Hello,

We run machine-tending cells in other firms' workshops and charge by the spindle hour. The cells stay ours, and we pay for every repair. We need a compact six-axis jointed arm to load lathes and mills and do light assembly, 400 a year.

It must carry 5 kg, with the load's centre up to 80 mm in front of the tool flange, and reach 895 mm from the waist axis to the wrist centre. The waist must turn through at least 300°. We need 240°/s at the three large axes, 400°/s at the three wrist axes, and repeatability of ±0.05 mm.

The arm bolts to our tables with four M10 screws on a 160 mm square. On the table its base must stay within 220 x 280 mm, cable entries included. Our grippers use the ISO 9409-1-31.5-4-M5 bolt pattern and centre on its 40 mm spigot. They need two 6 mm air lines and 12 signal wires, with nothing hanging outside the arm. Our control cabinet has six 200 V servo amplifiers and a supply for 1150 W of rated motor power.

Two fitters install it with a small hoist, so 45 kg is the limit. The workshops reach 40 °C. Expect dust and oily hands, but no coolant jets.

Our fitters must be able to change any motor or belt with hand tools while the arm stays on its table, and then set its zero positions again on site. If the control fails at full speed, the waist, shoulder and elbow must be stopped before the cables tear, and the damage should stay in cheap parts.

We aim to pay no more than €9,000 for an arm without its cabinet.

Regards,
Head of Operations

## Design

**What the stretched arm asks**

The worst pose is the arm stretched level. I split the reach into an 88 mm forward offset at the shoulder, a 400 mm upper arm, and a forearm 405 mm long that is raised 40 mm: 88 + 400 + √(405² + 40²) = 895 mm. With the flange 80 mm past the wrist centre, the load hangs 967 mm from the shoulder axis (J2), so it asks 5 x 9.81 x 0.967 = 47 N m. I estimate the links at another 70 N m. J2 must therefore hold about 117 N m all day.

A 400 W motor gives 1.27 N m. Through a 100:1 reducer alone, at 70 % efficiency, that makes 89 N m, which is too little. A 20:30 belt in front brings the ratio to 150:1 and the torque to 133 N m. At 240°/s the motor then turns at 6,000 rpm, and it may turn at 7,000. A 200 W motor would give only 67 N m. The elbow (J3) needs about 40 N m and gets 53 from a 200 W motor at 120:1. With 400 W at the waist (J1) and 50 W at each wrist axis, the sum is 1150 W, all that the cabinet supplies.

**Where the motors go**

The simplest drive puts each motor in line with its reducer. At the shoulder, a 118 mm motor behind the reducer's cap would reach about 207 mm from the arm's middle on one side. With belts, the J2 and J3 motors lie across the upper arm, and its covers end 108 mm from the middle. The motors are 60 mm square and sit with their axes 67 mm apart, near the shoulder. Placing the 1.4 kg J3 motor there instead of at the elbow also saves J2 about 3 N m. The cost is six belts to tension, so each motor sits on a slotted plate that slides 2 mm either way.

The J6 motor could sit in the wrist, behind the flange. It is 84 mm long, so the load's centre would move out to 244 mm from J5 and ask 12 N m. J5 gives 10.2. I put the J5 and J6 motors across the forearm, in a box 114 mm wide over its covers. J6 is driven by a cross shaft on the J5 axis and a pair of mitre gears. J6 therefore turns when J5 does, which the controller must correct. The gears' 0.2 mm of play at 10 mm radius is divided by the 50:1 reducer behind them, which leaves 0.02 mm at 50 mm from the flange's axis.

For ±0.05 mm I want no gear play in the final stages, so all six reducers are strain wave sets. J1 and J4 use hollow units with their own bearings, because the cables pass through them.

**Forks and one cartridge for two joints**

The upper arm is a fork at both ends. At each joint a crossed roller bearing sits on the belt side and a thin ball bearing on the cable side, 76 mm apart at the shoulder and 93 mm at the elbow. The second bearing also leaves a hollow hub for the harness.

J3 could use a smaller reducer than J2. I give both the same size 25 cartridge, so eight made pieces are shared and the customer stocks one spare. A cartridge is built and greased on the bench, then screwed to the arm from outside. Its housing, output hub and shaft are turned from C45, and the tracks of the grease seals are ground, on the shaft after hardening.

**Castings for 400 arms a year**

The links are deep, closed boxes with seats inside, and they must be light. Die casting would suit the walls, but eleven shapes would need eleven dies, and 400 arms a year can't carry those at this price. Milling the links from solid would turn most of the metal into chips. I choose sand castings in A356, with the six load-bearing ones heat treated to T6. Walls are nominally 6 mm in base and turret and 4 mm in the arm, elbow and forearm.

Sand casting asks for cores that can be supported through openings, 2 mm of stock on the main machined seats, and 3 mm between raw faces that pass each other at the shoulder and elbow. Facing seats in a fork are bored in line. The J4 and wrist housings are milled from 6061, since both are small and carry fitted seats. Lids and small brackets are laser-cut sheet, so they need no dies of their own.

**Wrist**

With the load 80 mm off the flange, J4 and J5 each see 5 x 9.81 x 0.16 = 7.8 N m, plus about 0.3 for the wrist itself. J4 gives 9.4 N m and J5 10.2. The wrist turns on two thin ball bearings, each on a hub from one prong of the forearm. A shim chosen 0.2 mm thicker than its room spreads the prongs slightly and preloads both. The tool flange has its own crossed roller bearing.

**Stopping a runaway**

Stretched out, the loaded arm has about 11 kg m² round J1. At 270°/s that is ½ x 11 x 4.7² = 121 J. I estimate 100 J at J2 and 29 J at J3. There is no room for buffers that absorb this, so small polyurethane pads soften slow contacts, and steel blocks take the hard ones at J1 and J2. The J1 block is 42CrMo4 in a milled pocket. Each J2 block is pushed against a cast shoulder, so its screw doesn't take the blow. At J3 the pads sit on the elbow and meet lugs cast on the upper arm.

**Cables, and what a fitter can reach**

All leads, two air tubes and a 15-wire user line run inside, the last three up to an outlet hood on top of the forearm. The whole bundle is 20 mm across and passes a 30 mm sleeve at J1. What goes on to the forearm passes a 17 mm bore at J4. Five clips grip the harness on both sides of J1, J2 and J3, and a bridge grips it past J4, so the joints twist the free lengths and no plug moves. The forearm's lines part at a junction under the cable cover, so one half can be replaced.

The J2 and J3 motors come out under the ten-screw belt cover, after they are unplugged under the cable cover. J5 and J6 are reached under the forearm covers. The J4 belt is tensioned from the elbow's rear, but to change it or its motor the forearm comes off and the whole J4 module slides out at the elbow's front. The J1 motor fills the height of the base, with under 2 mm below it, and leaves through the bottom. The encoder cell has a twin socket, so the new one is plugged in before the old one comes out.

Assembly goes upward: base, J1 unit with turret, J1 motor, upper arm, J2 cartridge, elbow, J3 cartridge, the J2 and J3 motors, the J4 module, the forearm with its finished wrist, then harness and covers. The bare motor plates lead heat into the links.

**Check against the brief**

- Payload: met at rest, with 133 N m against about 117 at J2 and 9.4 against about 8.1 at J4. The wrist's margin is thin, so hard cycles need a temperature test.
- Reach: met, 895 mm.
- Speed: met by motor speed, with 270°/s or more at the large axes and 450°/s or more at the wrist.
- Waist: met, 340°.
- Repeatability: to be tested.
- Table and base: met, with four 12 mm holes on 160 mm and 197 x 246 mm over the glands.
- Tool flange: bolt pattern and spigot diameter are met. The spigot stands only 3 mm proud of the housing and the threads are 5 mm deep, so each gripper's recess and screws must be checked. The centre bore is 12 mm, so a tool that centres in the standard's larger bore won't fit.
- Supply: met, 200 V and 1150 W.
- Air and signals: two 6 mm tubes and 15 wires meet the count. "Nothing outside" is missed past the forearm: the wrist has no hollow way, so the gripper's lines cross it outside, from the hood. A way inside means a new, wider wrist: do you want that, or may these lines stay outside?
- Mass: met, 38 kg.
- Heat at 40 °C: to be tested.
- Dust and oil: to be tested. The covers have gaskets, and so has the bottom plate, because the foot's pads leave 2.5 mm gaps above the table. Its four screws stand 134 mm apart, so the test must watch that seam.
- Motor and belt changes on the table: missed at J1, where the arm must be unbolted. The layout allows it at the other five, though J4 takes the longest, and the arm must be propped first because the brakes sit in the motors. Each arm therefore needs steel locks for J2 and J3, to hold 117 and 40 N m with a margin still to be worked out. The wrist drops too, so the gripper comes off before J5's motor or belt. For J1 the base needs a covered side opening that passes motor and belt, and a way to reach the plugs at the harness's lower end, over which the belt must slip. What the opening does to height and stiffness is still open.
- Zero positions: met at J1 to J5, which take a 4 mm pin or a key, and open at J6 until its gauge is drawn and tried. At J6 no pin can pass through both parts, so each arm needs a gauge. It is a plate that lies on the bare tool flange, with a 12 mm boss for the centre bore, a 5 mm pin for the flange's pin hole and a 4 mm pin for the hole in the J6 retainer. The line through both pins passes 13.7 mm from the J6 axis, so 0.02 mm of play at each pin sets J6 to within 0.02 / 13.7 = 0.0015 rad, or 0.1°.
- Runaway: missed by calculation at J2 and J3, and to be tested. The blocks and pads are expected to deform and be replaced, but a broken J3 lug would cost an upper arm. A lug shears at about 21 x 11.5 mm x 160 MPa = 39 kN and I estimate the blow at 19 kN. But the blow lands 7.5 mm above the lug's root and bends it: 19,000 x 7.5 / (11.5 x 21² / 6) = 169 MPa, where A356-T6 may yield at 165. J3 therefore needs changeable steel blocks. Nearly all of each blow also reaches the bearings: about 32 kN at J2, whose ball bearing beside the stop is rated at 6.1 kN, and 19 kN at J3, whose crossed roller bearing bears about 11 kN at rest. Both stops need room to crush over a longer path. The test must then also show that no cable tears.
- Price: not costed, so €9,000 isn't shown. Quotes for the parts and the assembly hours must be summed before release. Sand castings, the shared cartridge and three equal 50 W motors serve it.

The thick spots of base, upper arm and elbow may hold small pores, so the first castings should be X-rayed.

The J6 gauge, the locks and the base's side opening are not yet in the model that follows. Next:

1. Design and load-test the J2 and J3 locks, and draw the J6 gauge.
2. Redraw the base with its opening.
3. Redesign the J2 and J3 stops, then test the runaway, and check the J3 lugs for cracks.
4. Settle the gripper's lines with you.

All four hold up release, and so do the costing and the open tests above.

design.py (build123d, millimetres) builds the pieces and their assembly, and ends with product, the parts list, where each made piece names the folder of its shop programs. Its other words: bodies: what moves as one, the first standing still; joins: how the copies of a body hold; joints: a tree, each at 0 in the pose drawn; couples: gears, screws, belts and cables; cables: drawn only; order: each copy with the way it comes from, and how far; show: about six seconds of the product at work; stands: false if it is held, hung or bolted down; mounted: what a wall, door or bench holds; yearly: how many are made in a year; spec: the ratings, loads, sizes and flows of such a product; drives: what moves each axis; tools: tool points with their payload. Part 1 of 5:

FILE: design.py
"""Six-axis industrial arm: 5 kg payload, 895 mm reach, belt and strain wave drives inside cast links."""
import math
from contextlib import contextmanager
from functools import cache
from types import SimpleNamespace as Sizes

from build123d import *


# Axes. In each moving link's own frame x points forward, y to the cable side and z up.
SHOULDER_X, SHOULDER_Z, UPPER_ARM, ELBOW_OFFSET, FOREARM_LENGTH, FLANGE_X = 88, 330, 400, 40, 405, 80
HEADING, J1_POSE, J3_POSE, J5_POSE = 90, 110, 30, 15

# Machining stock, plays and gaskets. FIT is the mean play of a pilot, which is held to H7/g6 and gauged
STOCK, COVER_STOCK, FIT, WIDE_FIT, END_FLOAT, LEAD_IN, GASKET, GASKET_GAP = 2, 1.5, 0.03, 0.1, 0.2, 0.5, 1, 0.8
RETAINER_GAP = 0.4
CAST_GAP = 3  # between two raw cast faces that pass each other
# A crossed roller bearing's rings may be 0.1 under width. Each of these shims is chosen to suit, so that its ring is nipped by 0.01 to 0.02 when the screwed faces have closed
SHIM_T, SHIMS = 0.2, {"Hub shim": (40, 47), "Retainer shim": (61, 64.8), "Flange shim": (25, 30), "Nose shim": (37, 40.8)}
SHAFT_SHIM = (4, 5, END_FLOAT - FIT)  # chosen likewise, to leave the J6 shaft and its mitre gear 0.02 to 0.04 of end play
WRIST_SHIM = (38, 41.8, 1.6)  # chosen 0.2 thicker than its room, so that the prongs preload both J5 bearings
MASTER_PIN = 4  # with this pin or a key through its two links, an axis stands at its zero
PITCH = {3: 0.5, 4: 0.7, 5: 0.8, 6: 1, 8: 1.25, 12: 1.75}
CLEAR = {3: 3.4, 4: 4.5, 5: 5.5, 6: 6.6}

# Base
FOOT, FOOT_T, FOOT_CORNER, FOOT_RELIEF, FOOT_HOLES, FOOT_HOLE, FOOT_SEAT, DATUM, DATUM_W = 194, 12, 17, 2.5, 160, 12, 20, 100, 50
BARREL_R, BARREL_TOP_R, BARREL_Z, NECK_R, NECK_Z = 95.7, 90.5, 180, 82, 198
BOX_HALF, BOX_TOP_HALF, BOX_Y, BOX_WINDOW = 70, 65, 104, 56
BASE_WALL, BOTTOM_BORE, BOTTOM_Z, BOTTOM_T, BOTTOM_R, BOTTOM_SCREW_R = 6, 173, 5, 1.52, 90, 95
PANEL_T, BLANK_T, PANEL_HALF, PANEL_TOP_HALF, PANEL_Z = 3.04, 1.9, 68.7, 64, 4.5
PANEL_SCREWS = [(-58, 174), (0, 174), (58, 174), (-61, 92), (61, 92), (-62, 10), (0, 10), (62, 10)]
GLAND_PLATE = Sizes(x=18, z=58.5, d=95, screw_r=43.5, start=60, gland=19, gland_d=25, tie_z=-24.5, tie_pitch=12, opening=(75, 37, 18))
BATTERY_LID = Sizes(x=20, z=127, w=83, h=37, screws=[(x, z) for x in (-37, 37) for z in (-15, 15)], opening=(64, 27, 2))
SPARE_LID = Sizes(x=-40.5, z=116.5, w=30, h=60, screws=[(0, -25.5), (0, 25.5)], opening=(20, 40, 2))
PORT_Z, VENT_X, USER_X, AIR_X, DSUB_SCREWS = 157, -47, -14, (20, 45), 33.3
DSUB, JACK_POST = Sizes(flange=(39.2, 12.6), shell=(26.4, 8.4), body=(27.5, 10.7), panel=1.5, nut=4), 5  # a DA-15, held from behind where the plate is milled thin, and the posts that its plug screws to
FOOT_DOWEL, FOOT_DOWELS = 6, [(88, 58), (-88, -58)]  # blind holes for the table's locating pins
J1_STOP = Sizes(y=-99, floor=179, boss=163.5, half=15, front=-6, back=15, foot=5, rib=3.2, rib_top=7.5, post=6, post_front=5.8, screw=9, pad=2.5)  # y of its screws; front, back and post_front are measured from there
RANGE_PADS = Sizes(half=58, top=183, holes=[(side * x, y) for side in (-1, 1) for x, y in ((30, -97), (46, -92))])  # beside the stop, tapped for blocks that cut the range of J1
EARTH_BOSS = Vector(-49, -96, 28)  # inside the connector box
EARTH_X, EARTH_Z, PORT_NECK, PORT_BARREL, PORT_SEAT_Y = (50, 69), 7, (-6, 187), (-24, 163.5), 83.5
PORT_BOSS = 11  # metal behind the barrel port's seat, which closes its hole

# Turret
RIM_R, RIM_TOP, CONE_TOP, TURRET_HALF, TURRET_REAR, TURRET_PORT_Z = 93.5, 218, (45, 277), 50, 77, 239
J1_MASTER_R, REAR_LUG_R = 97, 101
TURRET_WALL, J1_LUG = 6, Sizes(inner=96, outer=101, half=27, low=189)
J1_LIMIT, J1_DOG = 170, Sizes(inner=87, outer=93, low=185.5)  # the dog behind the rim's lug, which meets the J1 stop
SHOULDER_R, SHOULDER_END, LID_Z, LID_ANGLE, LID_LENGTH, LID_T = 60, 65, 250, 36, 86, 1.9
LID_SCREWS = [(s, side * y) for s, y in ((5, 29), (46, 44), (81, 41)) for side in (-1, 1)]
STOP_LUG = Sizes(angle=238, inner=83, outer=104, half=15, fin=7, y=60)

# Upper arm
ARM_LOW_R, ARM_TOP_R, ARM_REAR, ARM_FRONT, ARM_HALF = 63, 56, 56, 39, 95
ARM_BLENDS = Sizes(rear=215, front=200, top=52)
FORK_HALF, FORK_KNEE, FORK_ROOT, FORK_ROOT_HALF, ROOF_Z, CHEEK_BELT, CHEEK_CABLE, CHEEK_T = 70, 325, 206, 43, 64, 68, 53, 8
WEDGE_Z, WEDGE_Y = 129, 92
ARM_WALL, COVER_WALL, SEAT_Y, DECK_Y, BOSS_R = 4, 3, 78, 76, 4.5
COVER_STEPS, COVER_SEAT = [(0, 0), (0.1, 3.2), (17, 10.5), (23.5, 12.2)], 3.5  # inset, height
CABLE_COVER_SCREWS = [(x, z) for x in (-50.5, 33.5) for z in (135, 210, 280, 350)] + [(-50.5, 60), (39, 60), (-57.5, 0), (57.5, 0), (0, -57.5), (-50.5, 400), (50.5, 400), (0, 451)]
BELT_COVER_SCREWS = [(x, z) for x in (-51, 34) for z in (136, 245)] + [(-51, 362), (37.5, 362.5), (-53, 25), (53, 25), (0, -58.5), (0, 451.5)]
EAR_Y, EAR_T, EAR_HOLES = 63, 12, [(67, 33), (-73, 15)]
J2_RANGE, J3_RANGE, OVERRUN = (-65, 150), (-190, 72), 0.6  # the buffers are met so many degrees past the controller's limits
J2_STOP = Sizes(r=75, half=7, t=10, front=7.5, back=8.5, tail=5.8, seat=4, slide=1)  # front and back are measured from its screw
PAD_T = 5
J3_EAR_R, J3_EAR_T, J3_EARS, J3_STOP_R, J3_DOG = 68, 15, ((21, 77), (-47, -2)), 62, Sizes(angle=124, half=6.5, outer=73)
J3_LUG_ENDS, J3_SPARE_SCREWS, J3_SPARE_PINS = (-15, 21), (-20, 46, 69), (-34, -7, 33, 58)  # angles; the lugs that stop J3 are cast on the ears' inner side
SCOOP = [(0, 178), (67, 178), (75.5, 210, 30), (75.5, 270), (0, 270)]  # radius and length along the folded forearm, for which the fork's root is eased; the flank above it is straight
ARM_MASTER = Sizes(r=48.5, angle=225)  # under the cable cover
FORK_PLUG = Vector(-32, FORK_HALF + ARM_WALL + 1, 329)  # a plugged hole in the fork's inner face, on the cable side

# Elbow
ELBOW_HALF, ELBOW_TOP, ELBOW_FRONT, ELBOW_REAR, ELBOW_R, ELBOW_EDGE, ELBOW_HUB_Y = 55, 95, 62, 100, 54, 16, 67
ELBOW_WALL, ELBOW_SEAM = 4, 54  # the wall, and the plane where the rear cover parts
SEAM_BAND = Sizes(rear=-61, front=-47, low=60, rise=2)  # a raised band over the top of the seam
ELBOW_COVER_SCREWS, ELBOW_COVER_SEAT = [(side * y, z) for y, z in ((45, 70), (47, -46)) for side in (-1, 1)], 60
ELBOW_PADS, EYE_PADS, LAMP_AT, LAMP_D = [(-12, -42), (-12, 42)], [(38, -42), (38, 42)], (-27, 28), 16
EYE_THREAD = 14  # for two DIN 580 M6 eye bolts, from which the robot hangs upright with J2 and J3 at their zeros
J4_FLANGE_T, J4_RING_D, J4_SEAT_X, J4_CORNER = 6, 102, 95, 45
J4_INDEX = Sizes(top=54.5, half=3, tab=6, blend=10)  # a rib on the ring and a tab on the neck, which stand in line when J4 is at its zero

# Forearm
NECK_START, NECK_END, NECK_WAIST, NECK_CORNER = 96, 165, 46.5, 41
NECK_SPIGOT, NECK_SKIRT, FORE_WALL = 78, (86, 11.5), 4  # the skirt is bored, to turn round the J4 unit's flange and screws
FORE_PAD_X, ROOT_BEVEL_Z, PRONG_EDGE = 179, 40, 2.5
FORE_HALF, FORE_BAND_Y, FORE_BAND_X, FORE_KNEE, PRONG_R, FORE_SEAM, PRONG_Y, PRONG_ROOT = 49, 50, 190, 310, 36, 43, 32.5, 318
FORE_COVER_CROWN, FORE_COVER_EDGE, FORE_COVER_SEAT = [(190, 50.5), (251, 57), (301, 57), (336, 54)], 6, 48
FORE_COVER_SCREWS = [(x, side * z) for x, z in ((194, 37), (248, 45), (310, 45), (391, 34)) for side in (-1, 1)] + [(438, 0)]
HOOD = Sizes(rear=194, front=240, half=26, height=21, plate=3, wall=3.6, port_z=11, air_y=16, screws=[(x, y) for x in (199, 235) for y in (-30, 30)])

# Wrist
WRIST_HALF, WRIST_R, WRIST_FRONT, WRIST_RELIEF_Y, WRIST_CORNERS = 30, 34, 38, 26, (25, 28)
WRIST_STEPS, WRIST_STEP, WRIST_PORT = [(2, 9), (20, 28)], 1.5, (14.5, 4)
J6_NECK_D, J6_BODY_D, J6_NOSE_D, J6_SEAMS, J6_FLANGE_T = 58, 61, 64, (56, 66, 77), 5
TOOL = Sizes(spigot=40, pcd=31.5, m=5, pin=5, centre=12)

# Bought drives. Teeth of the strain wave sets and the rolling parts of bearings are left out, and ring seats are drawn at their nominal size
SERVO_400 = Sizes(watts=400, square=60, corner=40, pilot=50, pcd=70, m=5, ear=6, screw=12, length=118, brake=34, encoder=20, shaft=14, out=25, key=5, grams=1700, torque=1.27, cap="Encoder", rear=False)
SERVO_400_REAR = Sizes(**{**vars(SERVO_400), "cap": "Rear encoder", "rear": True})  # rear: its sockets are in the end of the encoder's cap, not in its side
SERVO_200 = Sizes(**{**vars(SERVO_400), "watts": 200, "length": 102, "grams": 1400, "torque": 0.64, "rear": True})
SERVO_50 = Sizes(watts=50, square=38, corner=26, pilot=30, pcd=45, m=3, ear=5, screw=10, length=84, brake=30, encoder=18, shaft=8, out=18, key=3, grams=530, torque=0.16, cap="Encoder", rear=False)
UNIT_32 = Sizes(size=32, ratio=80, od=147, flange=11, pcd=132, m=5, body=115, depth=32.5, out_z=25, in_z=39.5, bore=36, shaft=44, out_d=97, out_pcd=72, in_d=54, in_pcd=45, in_m=4, torque=167, peak=304, pins=2, seals="lip seals", grams=(2050, 1250, 680))
UNIT_17 = Sizes(size=17, ratio=50, od=84, flange=7, pcd=74, m=3, body=64, depth=28.5, out_z=20, in_z=35.5, bore=19, shaft=24, out_d=54, out_pcd=40, in_d=32, in_pcd=25.5, in_m=3, torque=26, peak=34, pins=0, seals="output lip seal and non-contact input seals, starting torque 0.07 N m", grams=(505, 310, 190))
CUP_25 = Sizes(size=25, ratio=100, od=85, w=10, pcd=75, n=12, m=4, pd=63.5, cup=21.8, boss=40, boss_t=5.3, bore=20, boss_pcd=30, boss_n=8, boss_m=6, hub=20.2, hub_d=25, hub_out=5.2, shaft=11, key=4, ring_t=3, ring_edge=1, kind="high-torque", torque=140, peak=204, grams=(170, 55, 190))
CUP_17 = Sizes(size=17, ratio=80, od=60, w=5, pcd=54, n=8, m=3, pd=43.2, cup=7.5, boss=27, boss_t=2.5, bore=11, boss_pcd=19.5, boss_n=8, boss_m=4, hub=4, hub_d=11, hub_out=-3.5, shaft=6, key=0, ring_t=0, kind="flat", torque=19, peak=29, grams=(47, 15, 31))
CUP_14 = Sizes(size=14, ratio=50, od=50, w=6, pcd=44, n=6, m=3, pd=35.6, cup=18.5, boss=23, boss_t=3, bore=11, boss_pcd=17, boss_n=6, boss_m=3, hub=14.6, hub_d=12, hub_out=4, shaft=6, key=0, ring_t=1.5, ring_edge=0.5, kind="high-torque", torque=9, peak=23, grams=(40, 17, 36))
# HTD 5M and 3M. groove: depth, root radius, flank angle and tip radius on the pulley; tooth: height, radius and root fillet on the belt; plane: the belt's middle above the motor's face
BELT_5M = Sizes(pitch=5, w=9, back=1.2, land=0.57, groove=(2.2, 1.65, 7, 0.48), tooth=(2.06, 1.49, 0.43), face=11, flange=1.5, hub=6.5, set_m=4, plane=19.5, plate=6.35)
BELT_3M = Sizes(pitch=3, w=6, back=0.8, land=0.38, groove=(1.28, 0.95, 9, 0.3), tooth=(1.17, 0.87, 0.24), face=7, flange=1, hub=5, set_m=3, plane=14.5, plate=4.76)
J1_BELT, J2_BELT, J3_BELT = Sizes(form=BELT_5M, small=20, large=36, teeth=48), Sizes(form=BELT_5M, small=20, large=30, teeth=66), Sizes(form=BELT_5M, small=25, large=30, teeth=120)
J4_BELT, WRIST_BELT = Sizes(form=BELT_3M, small=22, large=40, teeth=53), Sizes(form=BELT_3M, small=22, large=25, teeth=111)
MITRE = Sizes(teeth=20, module=1, face=4.3, mount=20, hub=16, bore=6, screw=16, backlash=0.1)
KEYWAYS = {3: (1.8, 1.4), 4: (2.5, 1.8), 5: (3, 2.3)}  # DIN 6885: depth in the shaft and in the hub
PLUG = Sizes(depth=6.5, height=12.5, flat=10, power_y=-6.5, encoder_y=7, rear_r=18, play=0.05, latch=1.7, gap=0.9, arm=0.8, barb=0.5)
POWER_PLUG, SIGNAL_PLUG, USER_PLUG = Sizes(w=9.8, h=7), Sizes(w=7, h=5), Sizes(w=17, h=5)  # two rows of three, three and eight crimp contacts, 3, 2 and 2 apart

# Joints
J1_SEAT_Z, J1_SEAT_T, NUT_RING_T, J1_POST, J1_POST_ANGLES, DISC_D, DISC_T, DISC_SCREW_R, DISC_SEAT_Z = 190, 9, 6.35, 50, (15, 45, 135, 165), 172, 6, 78.5, 214
J1_POST_D, J1_PIN_ANGLE, UNIT_DOWEL = 16, 75, (5, 24)
J1_SLEEVE, J4_SLEEVE, BARB = Sizes(seat=34, od=33, bore=30, length=93), Sizes(seat=19, od=18.3, bore=17, length=70, collar=11.3, mouth=11, ledge=1.1, groove=1.3), 0.4
BRIDGE = Sizes(post=45, r=29, t=1.52, hole=18, bundle=14)
TURRET_EARTH, FLANGE_DOWEL = Sizes(r=50, angle=315), (4, 12)
HUB_PIN = Sizes(d=5, shank=8, head=4, land=1.2, tip=1.5, angle=22.5)  # its two lands let the link's hole lie 0.08 nearer to the spigot or further from it
O_RING = Sizes(bore=66.5, j5=45, nose=46, j6=50, cord=1, gap=0.75, groove=1.35)
CARTRIDGE = Sizes(d=90, flange_d=104, flange_t=6, screw_r=48.5, spline_z=18, bearing_z=43.8, end_z=63, hub_z=68, hub_d=60, spigot=30, spigot_length=7, hub_screw_r=23, retainer_r=40.5, retainer_seat=57.5, bulkhead=8, cap_boss=11, port_r=28.5)  # z runs inward from the flange's seat
INPUT_SHAFT = Sizes(pulley=10, collar=15, pulley_key=(3, 8), wave_key=(4, 16), recess=1)
SUPPORT = Sizes(flange_d=84, flange_t=6, screw_r=38.5, pilot=66, bore=40, bearing_z=11, sleeve=29)
WAVE_WASHER = Sizes(fitted=1.6, t=0.5)
ARM_MOTOR_X, ARM_SLOTS, SLIDE = -9, [(x, z) for x in (-37, 37) for z in (-20, 20)], 2
J4_POST, J4_POST_D, J4_POSTS, J4_MOTOR_ANGLE = 16.5, 12, [(26, -32.5), (9, 37)], 45  # a key reaches both posts' screws from the elbow's rear
FORE_MOTOR_Z, FORE_DECK_Y, FORE_SLOTS = 22, 31, [(x, y) for x in (-28, 28) for y in (-9, 9)]
J5_SEAT_Y, J5_BOSS_Y, J5_HUB_FLANGE, J5_PILOT, J5_FLOOR_Y, CROSS_SEAT_Y, CROSS_SEAT_D, CROSS_PILOT, CROSS_SCREW_R = 32, 27.5, 1.5, 49, 18.5, 37.5, 59, 38, 24
BELT_WAY = Sizes(y=41, half=16, start=15, end=105)  # milled into each prong, from the J5 axis toward the motor
J6_SPLINE_X, J6_BEARING_X, J6_RETAINER_R, CAP_T, WRIST_BEARING_Y, SHAFT_FLAT = 42.5, 63, 27.7, 3, 40.5, 2.5
J6_CARRIER = Sizes(t=2.5, gap=2.5, screw_r=21, grease_r=14)  # gap: from its flange to the circular spline, for the heads of both their screws
J5_PORT_R, J5_MASTER, PULLEY_RECESS, NECK_DOWEL = 18, Sizes(r=25.5, angle=135), Sizes(r=7.2, depth=1.5), (31.5, 31.5)
BOARD = Sizes(w=96, h=52, t=1.6, y=-39, post=8, screws=[(x, y) for x in (-44, 44) for y in (-22, 22)], encoders=[(x, 11) for x in (-35, -24, -13, 13, 24, 35)],
              axes=("J5", "J4", "J6", "J2", "J3", "J1"), signal=(37, -8), battery=(-30, -14))
COMB = Sizes(post=15, t=1.52, hole=4.6, throat=3.2)
PLUG_BLOCK = Sizes(w=140, d=18, h=18, sockets={"lamp": -62, "J6": -48, "J4": -32, "J5": -16, "earth": 16, "J2": 32, "J3": 48, "J1": 62}, screws=56)
BEARINGS = {"684": (4, 9, 4), "686": (6, 13, 5), "688": (8, 16, 5), "6901": (12, 24, 6), "6806": (30, 42, 7), "6808": (40, 52, 7), "6810": (50, 65, 7)}
MAIN_ROLLER, FLANGE_ROLLER = (40, 65, 10), (25, 41, 8)
INPUT_SEAL, OUTPUT_SEAL, DUST_SEAL, FLANGE_SEAL, WRIST_SEAL = (12, 22, 4), (60, 72, 7), (90, 100, 5), (40, 48, 4), (6, 10, 2)

# What holds the harness. A rubber-lined clip grips it on both sides of J1, J2 and J3, and the harness bridge past J4
WHOLE_D, UPPER_D, UPPER_OUT = 20, 15, 2.75  # the taped bundle with and without the leads of J2 and J3, and the distance between their middles
CLIP = Sizes(w=12, wide=14.4, t=0.8, liner=1.5, bend=1.5, hole=5.3, end=6, legs=1.8)
CLIPS = {WHOLE_D: Sizes(screw=17, run=7.96, arc=299, grams=(7.9, 2.1), name="long-leg retaining clamp for a 20 mm bundle, rubber-lined steel strap 12 x 0.8, hole 5.3"),
         UPPER_D: Sizes(screw=14.5, run=6.74, arc=293, grams=(6.6, 1.6), name="P-clip 15 mm, band 12 wide, rubber-lined steel, M5")}  # each screw and its washer pass beside the loop
BRACKET = Sizes(t=3.04, left=-3, right=23, end=56, screws=[(2, -50), (18, -50)], clip_z=14, top=22)  # measured from the axis of its clip
SHORT_POST, LONG_POST, BASE_BRACKET_TURN = (10, 6), (25, 8), 20  # length and stud of the M5 standoffs
LOW_CLIP_Z, HIGH_CLIP_Z, ELBOW_CLIP = 58, 305, Vector(-3.5, 44, 6)
JUNCTION = Sizes(x=-4, y=66, z=228, post=15, screws=27, w=64, t=12, length=22, axis=4.5, sockets={"J6 signal": -27, "J6 power": -16, "user": 0, "J5 power": 16, "J5 signal": 27})
UNION = Sizes(x=6, d=11, length=32, screw=9, tab=3)

X, Y, Z, FLIP = Vector(1, 0, 0), Vector(0, 1, 0), Vector(0, 0, 1), Rot(180, 0, 0)
FEATURES = []  # the machined features of the piece last built, in order, for its programs


# Geometry that all pieces use

def polar(r, angle, x=0.0, y=0.0):
    return x + r * math.cos(math.radians(angle)), y + r * math.sin(math.radians(angle))


def facing(at, way, turn=0):
    """A place at a point, with its z along way."""
    return Location(Plane(Vector(at), Y if abs(way.X) > 0.99 else X - way * way.X, way)) * Rot(0, 0, turn)


def ring(count, r, at, way, start=0):
    return [(facing(at, way) * Pos(*polar(r, start + 360 * k / count))).position for k in range(count)]


def outline(*corners):
    """A face through corners (x, y) or (x, y, radius)."""
    points, ends = [Vector(c[0], c[1]) for c in corners], []
    for k, p in enumerate(points):
        a, b = (points[k - 1] - p).normalized(), (points[(k + 1) % len(points)] - p).normalized()
        r, half = corners[k][2] if len(corners[k]) > 2 else 0, math.radians(a.get_angle(b)) / 2
        ends.append((p + a * (r / math.tan(half)), p + (a + b).normalized() * (r / math.sin(half) - r), p + b * (r / math.tan(half))) if r else (p,))
    edges = []
    for here, there in zip(ends, ends[1:] + ends[:1]):
        edges += [Edge.make_three_point_arc(*here)] if len(here) == 3 else []
        edges += [Edge.make_line(here[-1], there[0])] if (here[-1] - there[0]).length > 1e-6 else []
    face = Face(Wire(edges))
    return face if face.normal_at().Z > 0 else -face


def window(x0, y0, x1, y1, r=0):
    return outline((x0, y0, r), (x1, y0, r), (x1, y1, r), (x0, y1, r))


def disc(r, x=0.0, y=0.0):
    return Face(Wire.make_circle(r, Plane((x, y, 0))))


def sector(r0, r1, a0, a1, x=0.0, y=0.0):
    inner, outer = ([polar(r, a, x, y) for a in (a0, (a0 + a1) / 2, a1)] for r in (r0, r1))
    return Face(Wire([Edge.make_three_point_arc(*outer), Edge.make_line(outer[2], inner[2]), Edge.make_three_point_arc(*inner[::-1]), Edge.make_line(inner[0], outer[0])]))


def laid(face, way, level):
    """A sketch face set at a level along an axis: (y, z) across x, (x, z) across y, (x, y) across z."""
    return face.moved(Location(Plane.YZ.offset(level) if way.X else Plane.XZ.offset(-level) if way.Y else Plane.XY.offset(level)))


def prism(face, way, start, end):
    return Solid.extrude(laid(face, way, start), way * (end - start))


def rod(r, at, way, length):
    return Solid.make_cylinder(r, length, Plane(facing(at, way)))


def spun(face, way=Z):
    """A face of (radius, distance along way), revolved."""
    return Solid.revolve(laid(face, Y, 0), 360, Axis.Z).moved(facing((0, 0, 0), way))


def ruled(sections, way):
    return Solid.make_loft([laid(face, way, level).outer_wire() for face, level in sections], ruled=True)


def take(*solids):
    add(list(solids), mode=Mode.SUBTRACT)


def lying(shape, way, level):
    """The edges of a shape that lie in a plane across way."""
    return [e for e in shape.edges() if all(abs((e @ t).dot(way) - level) < 1e-4 for t in (0, 0.3, 1))]


# Machined features: each adds to or cuts the piece that is being built, and is noted in FEATURES

def note(kind, **sizes):
    FEATURES.append(Sizes(kind=kind, **sizes))


def turned(*profile, edge=0.4):
    """A turned body from (radius, z) corners, counter-clockwise. Every square outside corner is chamfered, but for those given as (radius, z, 0)."""
    points, corners = [Vector(*p[:2]) for p in profile], []
    for k, p in enumerate(points):
        a, b = points[k - 1] - p, points[(k + 1) % len(points)] - p
        c = round(min(*profile[k][2:], edge, 0.35 * a.length, 0.35 * b.length), 2)
        corners += [p + a.normalized() * c, p + b.normalized() * c] if p.X and c >= 0.1 and b.normalized().cross(a.normalized()).Z > 0.99 else [p]
    note("turned", profile=[(p.X, p.Y) for p in corners])
    add(spun(outline(*FEATURES[-1].profile)))


def grooved(d, low, high):
    """A square groove in the bore of a turned body."""
    note("grooved", d=d, low=low, high=high)
    take(rod(d / 2, (0, 0, low), Z, high - low))


def rounded(edge, radius):
    """Rounds the outer edge of a turned body's end."""
    note("rounded", r=edge.radius, radius=radius)
    fillet(edge, radius)


def sheet(face, thickness):
    note("sheet", face=face, thickness=thickness)
    add(prism(face, Z, 0, thickness))


def bent(y, left, right, thickness, top):
    """A flange on a sheet's edge at y, folded up through a right angle on a radius of one thickness."""
    note("bent", y=y, left=left, right=right, top=top)
    with BuildSketch() as section:
        add([sector(thickness, 2 * thickness, -90, 0, y, 2 * thickness), window(y + thickness, 2 * thickness, y + 2 * thickness, top)])
    add(prism(section.face(), X, left, right))


def block(low, high):
    note("block", low=low, high=high)
    add(Solid.make_box(*(Vector(high) - Vector(low)), Plane(low)))


def faced(name, way, level, box, stock=STOCK):
    """Face-mills a box (x0, y0, x1, y1) down to a level."""
    face = laid(window(*box), way, level)
    note("faced", name=name, way=way, face=face, height=stock)
    take(Solid.extrude(face, way * (stock + 1)))


def milled(name, face, way, level, height, tool=19.05, stock=None):
    """Clears a sketch face from height above a level down to it; stock is the depth of metal there, if less."""
    face = face if level is None else laid(face, way, level)
    note("milled", name=name, way=way, face=face, height=height, tool=tool, stock=stock or height)
    take(Solid.extrude(face, way * height))


def bored(name, at, way, d, depth, cored=0, fit=False, lead=LEAD_IN, through=False, in_line=False):
    """A round seat with a lead-in; cored is the hole that is already there. in_line: it is finished from the far side, with the seat that faces it."""
    note("bored", name=name, way=way, points=[Vector(at)], d=d, depth=depth, cored=cored, fit=fit, lead=lead, through=through, in_line=in_line)
    r = d / 2
    mouth = [(r, -lead), (r + lead, 0), (r + lead, 0.01), (0, 0.01)] if lead else [(r, 0), (0, 0)]
    take(spun(outline((0, -depth), (r, -depth), *mouth)).moved(facing(at, way)))


def sunk(kind, name, points, way, profile, **sizes):
    points = [Vector(p) for p in points]
    note(kind, name=name, way=way, points=points, **sizes)
    tool = spun(outline(*profile))
    take(*[tool.moved(facing(p, way)) for p in points])


def drilled(name, points, way, d, depth, blind=False, ream=False, lead=0):
    r = d / 2
    mouth = [(r, -lead), (r + lead, 0)] if lead else [(r, 0)]
    sunk("drilled", name, points, way, [(0, -depth - 0.6 * r * blind), (r, -depth), *mouth, (0, 0)], d=d, depth=depth, blind=blind, ream=ream, lead=lead)


def spotfaced(name, points, way, d, height):
    """A flat seat at each point, cleared for height above it."""
    sunk("spotfaced", name, points, way, [(0, 0), (d / 2, 0), (d / 2, height), (0, height)], d=d, height=height)


def tapped(name, points, way, m, depth, through=False, pitch=None):
    """Threads to a depth; a blind one has its pilot two pitches deeper."""
    p = pitch or PITCH[m]
    r, low = (m - p) / 2, depth + 2 * p
    floor = [(0, -depth)] if through else [(0, -low - 0.6 * r), (r, -low), (r, -depth)]
    sunk("tapped", name, points, way, [*floor, (m / 2, -depth), (m / 2, 0), (0, 0)], m=m, pitch=p, depth=depth, through=through)


def reamed(name, points, way, d, depth, blind=False, lead=0):
    drilled(name, points, way, d, depth, blind, True, lead)


def belt_radius(form, teeth):
    return teeth * form.pitch / (2 * math.pi)


def centres(belt):
    """The distance between the pulleys at which a belt is taut."""
    r1, r2, c = belt_radius(belt.form, belt.large), belt_radius(belt.form, belt.small), 100
    for _ in range(20):
        a = math.asin((r1 - r2) / c)
        c = (belt.teeth * belt.form.pitch - r1 * (math.pi + 2 * a) - r2 * (math.pi - 2 * a)) / (2 * math.cos(a))
    return c


J2_MOTOR_Z = math.sqrt(centres(J2_BELT) ** 2 - ARM_MOTOR_X ** 2)
J3_MOTOR_Z = UPPER_ARM - math.sqrt(centres(J3_BELT) ** 2 - ARM_MOTOR_X ** 2)
FORE_MOTOR_X = FOREARM_LENGTH - math.sqrt(centres(WRIST_BELT) ** 2 - FORE_MOTOR_Z ** 2)
J1_CEILING = J1_SEAT_Z - J1_SEAT_T
J1_PLATE_Z = J1_CEILING - J1_POST - BELT_5M.plate
BULKHEAD_Y = CARTRIDGE.hub_z - SEAT_Y
CLIP_RISE = {d: d / 2 + CLIP.liner + CLIP.t for d in CLIPS}  # from a clip's seat to its bundle's middle
TRUNK_Y = SEAT_Y + CLIP_RISE[UPPER_D]
LOW_CLIP = Vector(0, TRUNK_Y - UPPER_OUT, LOW_CLIP_Z)
LOW_CLIP_SEAT, HIGH_CLIP_SEAT = LOW_CLIP - Vector(CLIPS[WHOLE_D].screw, CLIP_RISE[WHOLE_D]), Vector(-CLIPS[UPPER_D].screw, SEAT_Y, HIGH_CLIP_Z)
ELBOW_CLIP_SEAT = ELBOW_CLIP + Vector(CLIP_RISE[UPPER_D] + LONG_POST[0], 0, -CLIPS[UPPER_D].screw)
JUNCTION_POSTS = [(JUNCTION.x + side * JUNCTION.screws, JUNCTION.y, JUNCTION.z) for side in (-1, 1)]
UNION_SCREWS = [(side * (UNION.x + UNION.screw), JUNCTION.y, JUNCTION.z) for side in (-1, 1)]
BASE_BRACKET = Pos(0, 0, J1_PLATE_Z - LONG_POST[0]) * Rot(0, 0, BASE_BRACKET_TURN + 90) * Rot(0, 180, 0)
TURRET_BRACKET = Pos(0, 0, J1_SEAT_Z + UNIT_32.out_z + DISC_T + SHORT_POST[0]) * Rot(0, 0, 90)
BASE_BRACKET_POSTS, TURRET_BRACKET_POSTS = ([(place * Pos(x, y, -length)).position for x, y in BRACKET.screws] for place, (length, _) in ((BASE_BRACKET, LONG_POST), (TURRET_BRACKET, SHORT_POST)))
LID = Pos(-TURRET_REAR, 0, LID_Z) * Rot(0, -LID_ANGLE, 0)
LID_WAY = Vector(-math.sin(math.radians(LID_ANGLE)), 0, math.cos(math.radians(LID_ANGLE)))


# Base

def base_plan(r, half, back):
    with BuildSketch() as plan:
        with Locations(Rot(0, 0, -90)):
            Circle(r)
        with Locations((0, -back / 2)):
            Rectangle(2 * half, back)
        fillet([v for v in plan.vertices() if v.Y > 1 - back], 15)
    return plan.face()


def bottom_outline(grow):
    with BuildSketch() as plan:
        Circle(BOTTOM_R + grow)
        with PolarLocations(BOTTOM_SCREW_R - 4, 4, start_angle=45):
            SlotCenterToCenter(8, 12 + 2 * grow)
    return plan.face()


BOTTOM_SEAT_Z = BOTTOM_Z + GASKET_GAP
BOTTOM_SCREWS = ring(4, BOTTOM_SCREW_R, (0, 0, BOTTOM_SEAT_Z), Z, 45)
J1_FLANGE_SCREWS = ring(12, UNIT_32.pcd / 2, (0, 0, J1_SEAT_Z), Z)
J1_POSTS = [polar(UNIT_32.pcd / 2, a) for a in J1_POST_ANGLES]
J1_PINS = ring(UNIT_32.pins, UNIT_32.pcd / 2, (0, 0, 0), Z, J1_PIN_ANGLE)
TABLE_BOLTS = [(x, y) for x in (-FOOT_HOLES / 2, FOOT_HOLES / 2) for y in (-FOOT_HOLES / 2, FOOT_HOLES / 2)]
DATUM_PADS = [Rot(0, 0, angle) for angle in (0, 90)]


@cache
def base_skin():
    half = FOOT / 2
    with BuildPart() as skin:
        add(ruled([(base_plan(BARREL_R, BOX_HALF, BOX_Y + 4.5), FOOT_RELIEF), (base_plan(BARREL_TOP_R, BOX_TOP_HALF, BOX_Y + STOCK), BARREL_Z)], Z))
        fillet([e for e in lying(skin.part, Z, BARREL_Z) if e.center().Y > -BOX_Y], 3)
        add(spun(outline((0, BARREL_Z - 3), (NECK_R + 5, BARREL_Z - 3), (NECK_R + 4.9, BARREL_Z + 0.3), (NECK_R + 0.2, BARREL_Z + 5, 8), (NECK_R, NECK_Z + STOCK), (0, NECK_Z + STOCK))))
        add(spun(outline((0, FOOT_T - 1), (half - 0.2, FOOT_T - 1), (half - 0.3, FOOT_T + 0.5), (BARREL_R - 1, FOOT_T + 6), (0, FOOT_T + 6))))
        with BuildSketch(Plane.XY.offset(FOOT_RELIEF)):
            RectangleRounded(FOOT, FOOT, FOOT_CORNER)
        extrude(amount=FOOT_T - FOOT_RELIEF, taper=1)
        for pad in DATUM_PADS:
            extrude(laid(window(0, -DATUM_W / 2, DATUM + STOCK, DATUM_W / 2, 2).moved(pad), Z, FOOT_RELIEF), amount=FOOT_T - FOOT_RELIEF - 0.5, taper=1)
        with BuildSketch(Plane.XY.offset(FOOT_RELIEF)):  # four pads bear on the table
            RectangleRounded(FOOT, FOOT, FOOT_CORNER)
            Rectangle(FOOT + 2, FOOT / 2, mode=Mode.SUBTRACT)
            Rectangle(FOOT / 2, FOOT + 2, mode=Mode.SUBTRACT)
        extrude(amount=-FOOT_RELIEF - STOCK)
        add(prism(window(-RANGE_PADS.half, -BOX_Y - 1, RANGE_PADS.half, -NECK_R - 3, 3), Z, BARREL_Z - 2, RANGE_PADS.top))
    return skin.part


@cache
def base_core():
    # The room for the J1 drive and the wiring, under the reducer's seat
    ceiling = BARREL_Z - BASE_WALL
    with BuildPart() as core:
        add(ruled([(base_plan(BARREL_R - BASE_WALL - 0.3, BOX_HALF - BASE_WALL - 0.3, BOX_Y - 11), 15), (base_plan(BARREL_TOP_R - BASE_WALL, BOX_TOP_HALF - BASE_WALL, BOX_Y - 11), ceiling)], Z))
        fillet(lying(core.part, Z, ceiling), 4)
        low, recess, bore = BOTTOM_BORE / 2 - STOCK, UNIT_32.od / 2 - 1.5, UNIT_32.body / 2 - STOCK
        add(spun(outline((0, -22), (low - 1, -22), (low, FOOT_RELIEF), (low, 20), (70, 30), (NECK_R - 6, ceiling - 5), (NECK_R - 6, J1_CEILING - STOCK), (bore, J1_CEILING - STOCK),
                         (bore, J1_SEAT_Z + STOCK), (recess, J1_SEAT_Z + STOCK), (recess - 1, NECK_Z + 20), (0, NECK_Z + 20))))
        add(prism(window(-BOX_WINDOW, 17, BOX_WINDOW, ceiling - 5, 8), Y, -BOX_Y - 12, -BOX_Y + 15))
        take(*[rod(7, (x, y, ceiling - 5.5), Z, 9) for x, y in RANGE_PADS.holes], prism(window(-17, -BOX_Y - STOCK, 17, -BOX_Y + 12, 3), Z, J1_STOP.boss, BARREL_Z))
        take(prism(window(-BOX_HALF, EARTH_BOSS.Z - 6, EARTH_BOSS.X + 6, EARTH_BOSS.Z + 6, 5), Y, EARTH_BOSS.Y - STOCK, EARTH_BOSS.Y + 12))
        take(rod(9, (PORT_BARREL[0], PORT_SEAT_Y - PORT_BOSS, PORT_BARREL[1]), Y, 20))
    return core.part


def make_base():
    half = FOOT / 2
    with BuildPart() as base:
        add(base_skin())
        take(base_core())
        faced("foot", -Z, 0, (-half - 3, -half - 3, half + 3, half + 3))
        bored("motor opening", (0, 0, 0), -Z, BOTTOM_BORE, 15.5, cored=BOTTOM_BORE - 2 * STOCK, lead=0)
        milled("bottom plate recess", bottom_outline(0.6), -Z, BOTTOM_SEAT_Z, BOTTOM_SEAT_Z, 9.525)
        tapped("bottom plate", BOTTOM_SCREWS, -Z, 3, 4.5)
        drilled("table bolts", [(x, y, 0) for x, y in TABLE_BOLTS], -Z, FOOT_HOLE, FOOT_T)
        reamed("table pins", [(x, y, 0) for x, y in FOOT_DOWELS], -Z, FOOT_DOWEL, 8, blind=True)
        for pad in DATUM_PADS:
            milled("datum face", window(DATUM, -DATUM_W / 2 - 8, DATUM + 16, DATUM_W / 2 + 8, 6.4).moved(pad), -Z, FOOT_T, FOOT_T, 12.7)
        faced("neck", Z, NECK_Z, (-NECK_R - 2, -NECK_R - 2, NECK_R + 2, NECK_R + 2))
        bored("reducer flange seat", (0, 0, NECK_Z), Z, UNIT_32.od + 1, NECK_Z - J1_SEAT_Z, cored=UNIT_32.body - 2 * STOCK)
        note("backfaced", name="screw seat under the reducer", way=Z, d=UNIT_32.pcd + J1_POST_D + 2, bore=UNIT_32.body - 2 * STOCK, z=J1_CEILING, width=4)
        take(rod((UNIT_32.pcd + J1_POST_D) / 2 + 1, (0, 0, J1_CEILING), -Z, 4))
        bored("reducer pilot", (0, 0, J1_SEAT_Z), Z, UNIT_32.body + FIT, J1_SEAT_T, cored=UNIT_32.body - 2 * STOCK, fit=True, through=True)
        drilled("reducer screws", J1_FLANGE_SCREWS, Z, CLEAR[5], J1_SEAT_T)
        tapped("motor posts", [(x, y, J1_SEAT_Z) for x, y in J1_POSTS], Z, 5, J1_SEAT_T, through=True)
        reamed("reducer dowels", [p + Z * J1_SEAT_Z for p in J1_PINS], Z, UNIT_DOWEL[0] + FIT, J1_SEAT_T)
        spotfaced("bolt seats", [(x, y, FOOT_T - COVER_STOCK) for x, y in TABLE_BOLTS], Z, FOOT_SEAT, COVER_STOCK + 1)
        milled("stop pocket", window(-J1_STOP.half, -BOX_Y - 14, J1_STOP.half, -NECK_R - 1, 5), Z, J1_STOP.floor, 8, 9.525)
        tapped("stop block", [(side * J1_STOP.screw, J1_STOP.y, J1_STOP.floor) for side in (-1, 1)], Z, 6, J1_STOP.floor - J1_STOP.boss, through=True)
        tapped("range stops", [(x, y, RANGE_PADS.top) for x, y in RANGE_PADS.holes], Z, 6, 9)
        faced("connector face", -Y, -BOX_Y, (-BOX_HALF - 3, 0, BOX_HALF + 3, BARREL_Z + 6), 5)
        tapped("connector plate", [(x, -BOX_Y, z) for x, z in PANEL_SCREWS], -Y, 4, 7.5)
        milled("earth seat", window(EARTH_BOSS.X - 6, EARTH_BOSS.Z - 8, EARTH_BOSS.X + 10, EARTH_BOSS.Z + 10, 4.8), -Y, EARTH_BOSS.Y, STOCK + 1, 9.525)
        tapped("earth screw", [EARTH_BOSS], -Y, 4, 8.5)
        x, z = PORT_BARREL  # two blanked ports; the J1 unit is sealed and greased for life
        milled("port recess", outline((x + 7.5, z - 7.5, 7.4), (x + 7.5, z + 7.5, 7.4), (x - 26, z + 7.5, 5), (x - 26, z - 7.5, 5)), Y, PORT_SEAT_Y, 9, 9.525)
        tapped("port", [(x, PORT_SEAT_Y, z)], Y, 5, 6.5)
        spotfaced("neck port", [(PORT_NECK[0], NECK_R - 0.5, PORT_NECK[1])], Y, 10, 6)
        tapped("neck port", [(PORT_NECK[0], NECK_R - 0.5, PORT_NECK[1])], Y, 4, 5.2)
        spotfaced("earth seats", [(x, half - 0.5, EARTH_Z) for x in EARTH_X], Y, 8, 2)
        tapped("earth screws", [(x, half - 0.5, EARTH_Z) for x in EARTH_X], Y, 4, 7.5)
    return base.part


# Turret

def turret_profile(inset, lid):
    """The hump under the lid, the neck that leans forward, and the shoulder barrel; lid is how far its slope stands off the lid's face."""
    r, knee, low = SHOULDER_R - inset, (12 + inset, 303 - inset), RIM_TOP - 2
    reach = Vector(knee[0] - SHOULDER_X, knee[1] - SHOULDER_Z)
    tangent = math.degrees(math.atan2(reach.Y, reach.X) - math.acos(r / reach.length)) + 360
    rear, slope = 1.7 * inset - TURRET_REAR, math.tan(math.radians(LID_ANGLE))
    eave = LID_Z + lid * math.hypot(1, slope) + (rear + TURRET_REAR) * slope
    with BuildSketch() as profile:
        add(outline((rear, low), (TURRET_REAR - inset, low), (TURRET_REAR - inset, 250 + inset / 2, 35 + inset), (122, 284 + 1.3 * inset), (SHOULDER_X, SHOULDER_Z), polar(r, tangent, SHOULDER_X, SHOULDER_Z),
                    (*knee, 12), (rear + (knee[1] - eave) / slope, knee[1]), (rear, eave)))
        add(disc(r, SHOULDER_X, SHOULDER_Z))
        fillet(profile.vertices().sort_by_distance((116, 278, 0))[0], 30)
    return profile.face()


def turret_dome():
    """The rim, and the cone that blends into each flank of the body."""
    (r, z), low = CONE_TOP, 2 * RIM_TOP - CONE_TOP[1]
    with BuildPart() as dome:
        add(spun(outline((0, low), (2 * RIM_R - r, low), (r, z), (0, z))))
        add(prism(window(-160, -TURRET_HALF, 160, TURRET_HALF), Z, low, 300))
        fillet(dome.edges().filter_by(GeomType.HYPERBOLA), 14)
        add(spun(outline((0, NECK_Z), (RIM_R, NECK_Z), (RIM_R, RIM_TOP + 0.5), (RIM_R - 4, RIM_TOP + 6.5), (RIM_R - 8, LID_Z - 1), (r, z + 10), (0, z + 10))), mode=Mode.INTERSECT)
        take(prism(window(-100, 7 - TURRET_HALF, 100, TURRET_HALF - 7), Z, RIM_TOP, 300))
    return dome.part


def j1_dog():
    """Each flank lies flat on a pad of the stop block when J1 has overrun its limit."""
    d, lug, angle = J1_DOG, J1_LUG, math.radians(180 - J1_LIMIT - OVERRUN)
    flank = [(r, r * math.tan(angle) - (J1_STOP.post + J1_STOP.pad) / math.cos(angle)) for r in (d.inner, lug.inner + 1)]
    side = outline((d.inner, d.low), (d.outer, d.low), (lug.inner + 0.5, lug.low), (lug.inner + 1, lug.low), (lug.inner + 1, NECK_Z + 1), (d.inner, NECK_Z + 1))
    return prism(outline(*flank, *[(r, -half) for r, half in flank[::-1]]), Z, d.low, NECK_Z + 1) & prism(side, Y, -lug.half, lug.half)


@cache
def turret_skin():
    lug, rim, root = STOP_LUG, J1_LUG, ARM_LOW_R + CAST_GAP + 0.5
    with BuildPart() as skin:
        add(prism(turret_profile(0, STOCK), Y, -TURRET_HALF, TURRET_HALF))
        fillet([e for side in (-1, 1) for e in lying(skin.part, Y, side * TURRET_HALF) if e.center().Z > RIM_TOP and not -70 < e.center().X < -20], 6)
        add(turret_dome())
        toe = TURRET_REAR + 9
        add(prism(outline((-toe, RIM_TOP - 1), (toe, RIM_TOP - 1), (toe, RIM_TOP + 0.3), (TURRET_REAR - 0.5, RIM_TOP + 2, 7), (TURRET_REAR - 1, RIM_TOP + 12), (1 - TURRET_REAR, RIM_TOP + 12), (0.5 - TURRET_REAR, RIM_TOP + 2, 7),
                          (-toe, RIM_TOP + 0.3)), Y, -36, 36))
        add(rod(SHOULDER_R, (SHOULDER_X, -SHOULDER_END, SHOULDER_Z), Y, SHOULDER_END - TURRET_HALF + 6))
        add(prism(outline((root, -lug.fin), (lug.inner, -lug.fin), (lug.inner, 4 - lug.half, 1), (lug.outer, -lug.half, 2), (lug.outer, lug.half, 2), (lug.inner, lug.half - 4, 1), (lug.inner, lug.fin), (root, lug.fin))
                  .moved(Pos(SHOULDER_X, SHOULDER_Z) * Rot(0, 0, lug.angle)), Y, 40, lug.y))
        add(prism(outline((TURRET_REAR - 1, NECK_Z), (rim.inner, NECK_Z), (rim.inner, rim.low), (rim.outer, rim.low), (rim.outer, 213, 3), (86, 226), (TURRET_REAR - 1, 226)), Y, -rim.half, rim.half))
        add(j1_dog())
        take(rod(3.5, (92, 0, 218), Vector(0.65, 0, 0.76), 6))
        add(prism(window(-REAR_LUG_R, -9, 10 - RIM_R, 9, 4), Z, NECK_Z + 0.5, RIM_TOP - 2))
    return skin.part

@cache
def turret_core():
    # The cable room, with the bulkhead that the J2 output is screwed to
    wall, bore = TURRET_WALL, DISC_SCREW_R - 8
    with BuildPart() as core:
        add(prism(turret_profile(wall, -11), Y, wall + 3 - TURRET_HALF, TURRET_HALF - 11))
        add(rod(SHOULDER_R - wall - 1, (SHOULDER_X, 9 - SHOULDER_END, SHOULDER_Z), Y, 20))
        take(rod(SHOULDER_R + 2, (SHOULDER_X, BULKHEAD_Y, SHOULDER_Z), Y, CARTRIDGE.bulkhead - 1), rod(CARTRIDGE.hub_d / 2 + 1, (SHOULDER_X, BULKHEAD_Y - 1.5, SHOULDER_Z), Y, CARTRIDGE.bulkhead + 3))
        take(prism(window(-100, -100, 100, 100), Z, 200, 229))
        add(spun(outline((0, NECK_Z - 10), (DISC_D / 2 - STOCK, NECK_Z - 10), (DISC_D / 2 - STOCK, DISC_SEAT_Z - STOCK), (bore, DISC_SEAT_Z - STOCK), (bore, 222), (66, 222), (66, 240), (38, 274), (0, 274))))
        add(prism(window(14, -35, LID_LENGTH - 14, 35, 8), Z, -16, 12).moved(LID))
        add([rod(r, (SHOULDER_X, y, SHOULDER_Z), Y, length) for r, y, length in ((CARTRIDGE.d / 2, -SHOULDER_END - 10, 24), (CARTRIDGE.spigot / 2 - STOCK, -20, 30), (28, 30, 30))])
    return core.part


def hub_pin(at, way):
    return ring(1, CARTRIDGE.hub_screw_r, at, way, HUB_PIN.angle)


def master_point(x, y, z):
    across, up = polar(ARM_MASTER.r, ARM_MASTER.angle, x, z)
    return across, y, up


def cut_joint_seats(x, z, belt_end, cable_end):
    """The seats that turret and elbow have alike: dust seal and output hub on one side, support bearing on the other."""
    c, (_, od, width) = CARTRIDGE, BEARINGS["6810"]
    bored("dust seal seat", (x, -belt_end, z), -Y, DUST_SEAL[1], DUST_SEAL[2] + 0.5, cored=c.d, fit=True)
    bored("cartridge clearance", (x, DUST_SEAL[2] - belt_end, z), -Y, c.d + 3, 19, cored=c.d, lead=0)
    bored("output hub seat", (x, BULKHEAD_Y - 2, z), -Y, c.hub_d + 4, 1.99, cored=c.spigot - 2 * STOCK, lead=0)
    bored("output hub pilot", (x, BULKHEAD_Y - 0.01, z), -Y, c.spigot, c.bulkhead + 2, cored=c.spigot - 2 * STOCK, fit=True, through=True, in_line=True)
    drilled("output hub screws", ring(8, c.hub_screw_r, (x, BULKHEAD_Y - 0.01, z), -Y), -Y, CLEAR[5], c.bulkhead + 2)
    reamed("output hub pin", hub_pin((x, BULKHEAD_Y - 0.01, z), Y), -Y, HUB_PIN.d + FIT, c.bulkhead + 2, lead=LEAD_IN)
    bored("support bearing seat", (x, cable_end, z), Y, od, width + WAVE_WASHER.fitted, cored=56, fit=True)
    bored("support bearing shoulder", (x, cable_end - width - WAVE_WASHER.fitted, z), Y, od - 5, 12, cored=56, lead=0)
    bored("screw seat", (x, BULKHEAD_Y + c.bulkhead + 2.5, z), Y, 57, 2.5, cored=c.spigot - 2 * STOCK, lead=0)
    reamed("mastering hole", [master_point(x, cable_end, z)], Y, MASTER_PIN, 6, blind=True)


DISC_SCREWS = ring(8, DISC_SCREW_R, (0, 0, DISC_SEAT_Z), Z, 22.5)
DISC_DOWEL = Vector(DISC_SCREW_R, 0, DISC_SEAT_Z)


def make_turret():
    with BuildPart() as turret:
        add(turret_skin())
        take(turret_core())
        bored("disc seat", (0, 0, NECK_Z), -Z, DISC_D, DISC_SEAT_Z - NECK_Z, cored=2 * DISC_SCREW_R - 16, fit=True)
        tapped("disc screws", DISC_SCREWS, -Z, 5, 11.5)
        reamed("disc dowel", [DISC_DOWEL], -Z, FLANGE_DOWEL[0] + FIT, 7.5, blind=True)
        reamed("mastering hole", [(-J1_MASTER_R, 0, NECK_Z + 0.5)], -Z, MASTER_PIN, RIM_TOP - NECK_Z - 2.5)
        cut_joint_seats(SHOULDER_X, SHOULDER_Z, SHOULDER_END, TURRET_HALF)
        milled("lid face", window(-14, -TURRET_HALF - 12, LID_LENGTH + 1.5, TURRET_HALF + 12, 6.4).moved(LID), LID_WAY, None, 6, 12.7, STOCK)
        tapped("lid screws", [(LID * Pos(s, y)).position for s, y in LID_SCREWS], LID_WAY, 4, 7)
        tapped("rear port", [(-TURRET_REAR, 0, TURRET_PORT_Z)], -X, 8, 10.5, through=True)
    return turret.part


# Upper arm

def arm_outline(inset):
    low, top, rear, front = ARM_LOW_R - inset, ARM_TOP_R - inset, inset - ARM_REAR, ARM_FRONT - inset

    def blend(flank, end_r, radius, side, z, way):
        """From a straight flank to an end's circle: three points of the hollow arc."""
        centre = Vector(side * (flank + radius), z + way * math.sqrt((end_r + radius) ** 2 - (flank + radius) ** 2))
        a, b = Vector(-side, 0), (Vector(0, z) - centre).normalized()
        return [centre + v * (radius + inset) for v in (a, (a + b).normalized(), b)]

    a, b, c = blend(ARM_REAR, ARM_LOW_R, ARM_BLENDS.rear, -1, 0, 1), blend(ARM_FRONT, ARM_LOW_R, ARM_BLENDS.front, 1, 0, 1), blend(ARM_FRONT, ARM_TOP_R, ARM_BLENDS.top, 1, UPPER_ARM, -1)
    arc, line = Edge.make_three_point_arc, Edge.make_line
    return Face(Wire([arc(*a), arc(a[2], (0, -low), b[2]), arc(*b[::-1]), line(b[0], (front, c[0].Y)), arc(*c), arc(c[2], (0, UPPER_ARM + top), (rear, UPPER_ARM)), line((rear, UPPER_ARM), a[0])]))


def shoulder_gap(grow, start, end):
    roof = ROOF_Z + grow
    gap = prism(outline((-90, -80), (90, -80), (90, 139), (45 - grow, 139), (33 - grow, 77 + grow / 2, 20), (21 - grow / 2, roof, 12), (-44 + grow / 2, roof, 12), (-78 + grow, 103 + grow / 2), (-90, 103 + grow / 2)), Y, start, end)
    return gap if grow else gap.fillet(6, [e for y in (start, end) for e in lying(gap, Y, y) if -70 < e.center().X < 44 and e.center().Z > 0])


def elbow_gap(grow):
    side = [(FORK_HALF + grow, UPPER_ARM + 80), (FORK_HALF + grow, FORK_KNEE, 50), (FORK_ROOT_HALF + 0.8 * grow, FORK_ROOT - grow, 36)]
    return prism(outline(*side, *[(-y, *rest) for y, *rest in side[::-1]]), X, -80, 80)


def wedge_outline(inset):
    """The belt-side cheek, which widens toward the shoulder."""
    return outline((ARM_FRONT + 0.5 - inset, WEDGE_Z), (inset - ARM_REAR - 0.5, WEDGE_Z), (inset - ARM_LOW_R - 1, 4), (0, 4), (0, 18), (ARM_LOW_R - 1.5 - inset, 18))


def scoop(grow):
    """The room in which forearm and hood roll when J3 lies on its lower stop."""
    room = spun(outline(*[(r and r + grow, *rest) for r, *rest in SCOOP]), X)
    return room.moved(Pos(0, 0, UPPER_ARM) * Rot(0, J3_RANGE[1] + OVERRUN, 0) * Pos(0, 0, ELBOW_OFFSET))


def arm_slots(z):
    return [(ARM_MOTOR_X + a, -DECK_Y, z + b) for a, b in ARM_SLOTS]


J2_EARS = [outline((30, 72), (47, 69.5, 30), (68, 51, 30), (76, 33), (78, 33.5), (80.5, 28), (55, 18), (30, 50)), outline((-50, 56), (-64, 54, 30), (-80, 33, 30), (-82, 12), (-86, 12), (-86, 5), (-55, 5), (-50, 30))]
J2_STOPS = [Rot(0, limit + way * OVERRUN, 0).inverse() * Rot(0, -STOP_LUG.angle, 0) * facing((J2_STOP.r, EAR_Y, way * (STOP_LUG.fin + PAD_T + J2_STOP.front)), -Y, 90 - 90 * way)
            for limit, way in zip(J2_RANGE, (-1, 1))]  # each block's place, on its screw
SUPPORT_SEATS = [(0, CHEEK_CABLE + CHEEK_T, 0), (0, FORK_HALF + CHEEK_T, UPPER_ARM)]


def j2_shoulder(ear, stop):
    """On an ear's inner side, behind its stop block: it takes the blow into the arm's wall"""
    return prism(ear, Y, CHEEK_CABLE, EAR_Y) & prism(window(-20, J2_STOP.back, 20, 50), Z, 0, EAR_Y - CHEEK_CABLE).moved(stop)


def j3_lug(limit, way, end):
    """Its face lies flat on a pad of the elbow's dog when J3 has overrun its limit."""
    dog, half = J3_DOG.angle - limit - way * OVERRUN, J3_DOG.half + PAD_T
    dog -= 360 * (dog > 180)
    lug = sector(ELBOW_R - 0.5 + CAST_GAP, J3_EAR_R, *sorted((dog, end))) - window(0, -half, 2 * J3_EAR_R, half).moved(Rot(0, 0, dog))
    return prism(lug.face().moved(Pos(0, UPPER_ARM)), Y, -FORK_HALF, -ELBOW_HALF - CAST_GAP)


@cache
def arm_skin():
    with BuildPart() as skin:
        add(prism(arm_outline(0), Y, -ARM_HALF - STOCK, ARM_HALF + STOCK))
        take(elbow_gap(0))
        fillet([e for e in skin.edges() if e.center().Z > FORK_ROOT - 1 and all(abs((e @ t).Y) < FORK_HALF + 0.1 for t in (0, 1)) and not (e.geom_type == GeomType.LINE and abs((e % 0).X) > 0.99)], 4)
        take(shoulder_gap(0, -CHEEK_BELT, CHEEK_CABLE), scoop(0))
        add(prism(wedge_outline(0), Y, -WEDGE_Y, -CHEEK_BELT))
        add([prism(ear, Y, EAR_Y, EAR_Y + EAR_T) for ear in J2_EARS])
        add([j2_shoulder(ear, stop) for ear, stop in zip(J2_EARS[::-1], J2_STOPS)])
        add([prism(sector(ARM_TOP_R - 3, J3_EAR_R, *angles, 0, UPPER_ARM), Y, -FORK_HALF - J3_EAR_T, -FORK_HALF) for angles in J3_EARS])
        add([j3_lug(*stop) for stop in zip(J3_RANGE, (-1, 1), J3_LUG_ENDS)])
    return skin.part


@cache
def arm_core():
    # The belt, cable and motor rooms, with decks, seats and bosses
    web, face, c, s = DECK_Y - 1, ARM_HALF + STOCK, CARTRIDGE, SUPPORT
    with BuildPart() as core:
        add(prism(arm_outline(ARM_WALL), Y, -ARM_HALF - 12, ARM_HALF + 12))
        add(prism(wedge_outline(ARM_WALL + 1), Y, ARM_WALL - WEDGE_Y, -SEAT_Y - STOCK))
        take(shoulder_gap(ARM_WALL, -web, CHEEK_CABLE + 6), elbow_gap(ARM_WALL + 1), scoop(ARM_WALL))
        take(prism(window(-80, ROOF_Z, 80, FORK_KNEE), Y, -web, -FORK_HALF), prism(window(-80, J2_MOTOR_Z - 31, 80, J3_MOTOR_Z + 31), Y, -DECK_Y - STOCK, -DECK_Y + 9))
        take(*[rod(c.flange_d / 2 + 1.2, (0, -SEAT_Y - STOCK, z), Y, 7) for z in (0, UPPER_ARM)], *[rod(s.flange_d / 2 + 1, Vector(at) + Y * STOCK, -Y, 7) for at in SUPPORT_SEATS])
        take(*[rod(BOSS_R, (x, face, z), -Y, face - SEAT_Y + 5) for x, z in CABLE_COVER_SCREWS], *[rod(BOSS_R, (x, -face, z), Y, face - FORK_HALF - 1) for x, z in BELT_COVER_SCREWS])
        take(prism(window(-80, HIGH_CLIP_Z - 5.5, 80, HIGH_CLIP_Z + 5.5), Y, SEAT_Y - 12, SEAT_Y + 1.5), prism(window(-80, JUNCTION.z - 4.5, 80, JUNCTION.z + 4.5), Y, FORK_ROOT_HALF, JUNCTION.y + 1.5))
        take(rod(6, LOW_CLIP_SEAT + Y * 1.5, -Y, LOW_CLIP_SEAT.Y - CHEEK_CABLE))
        add(prism(window(ARM_MOTOR_X - 31.5, J2_MOTOR_Z - 33, ARM_MOTOR_X + 31.5, J3_MOTOR_Z + 32, 5), Y, -ARM_HALF, -50))
        for z, belt, cable in ((0, CHEEK_BELT, CHEEK_CABLE), (UPPER_ARM, FORK_HALF, FORK_HALF)):
            add([rod(c.d / 2 - STOCK, (0, 5 - belt, z), -Y, 25), rod(s.pilot / 2 - STOCK, (0, cable - 5, z), Y, 25)])
    return core.part


def cartridge_screws(z):
    return ring(8, CARTRIDGE.screw_r, (0, -SEAT_Y, z), -Y, 22.5)
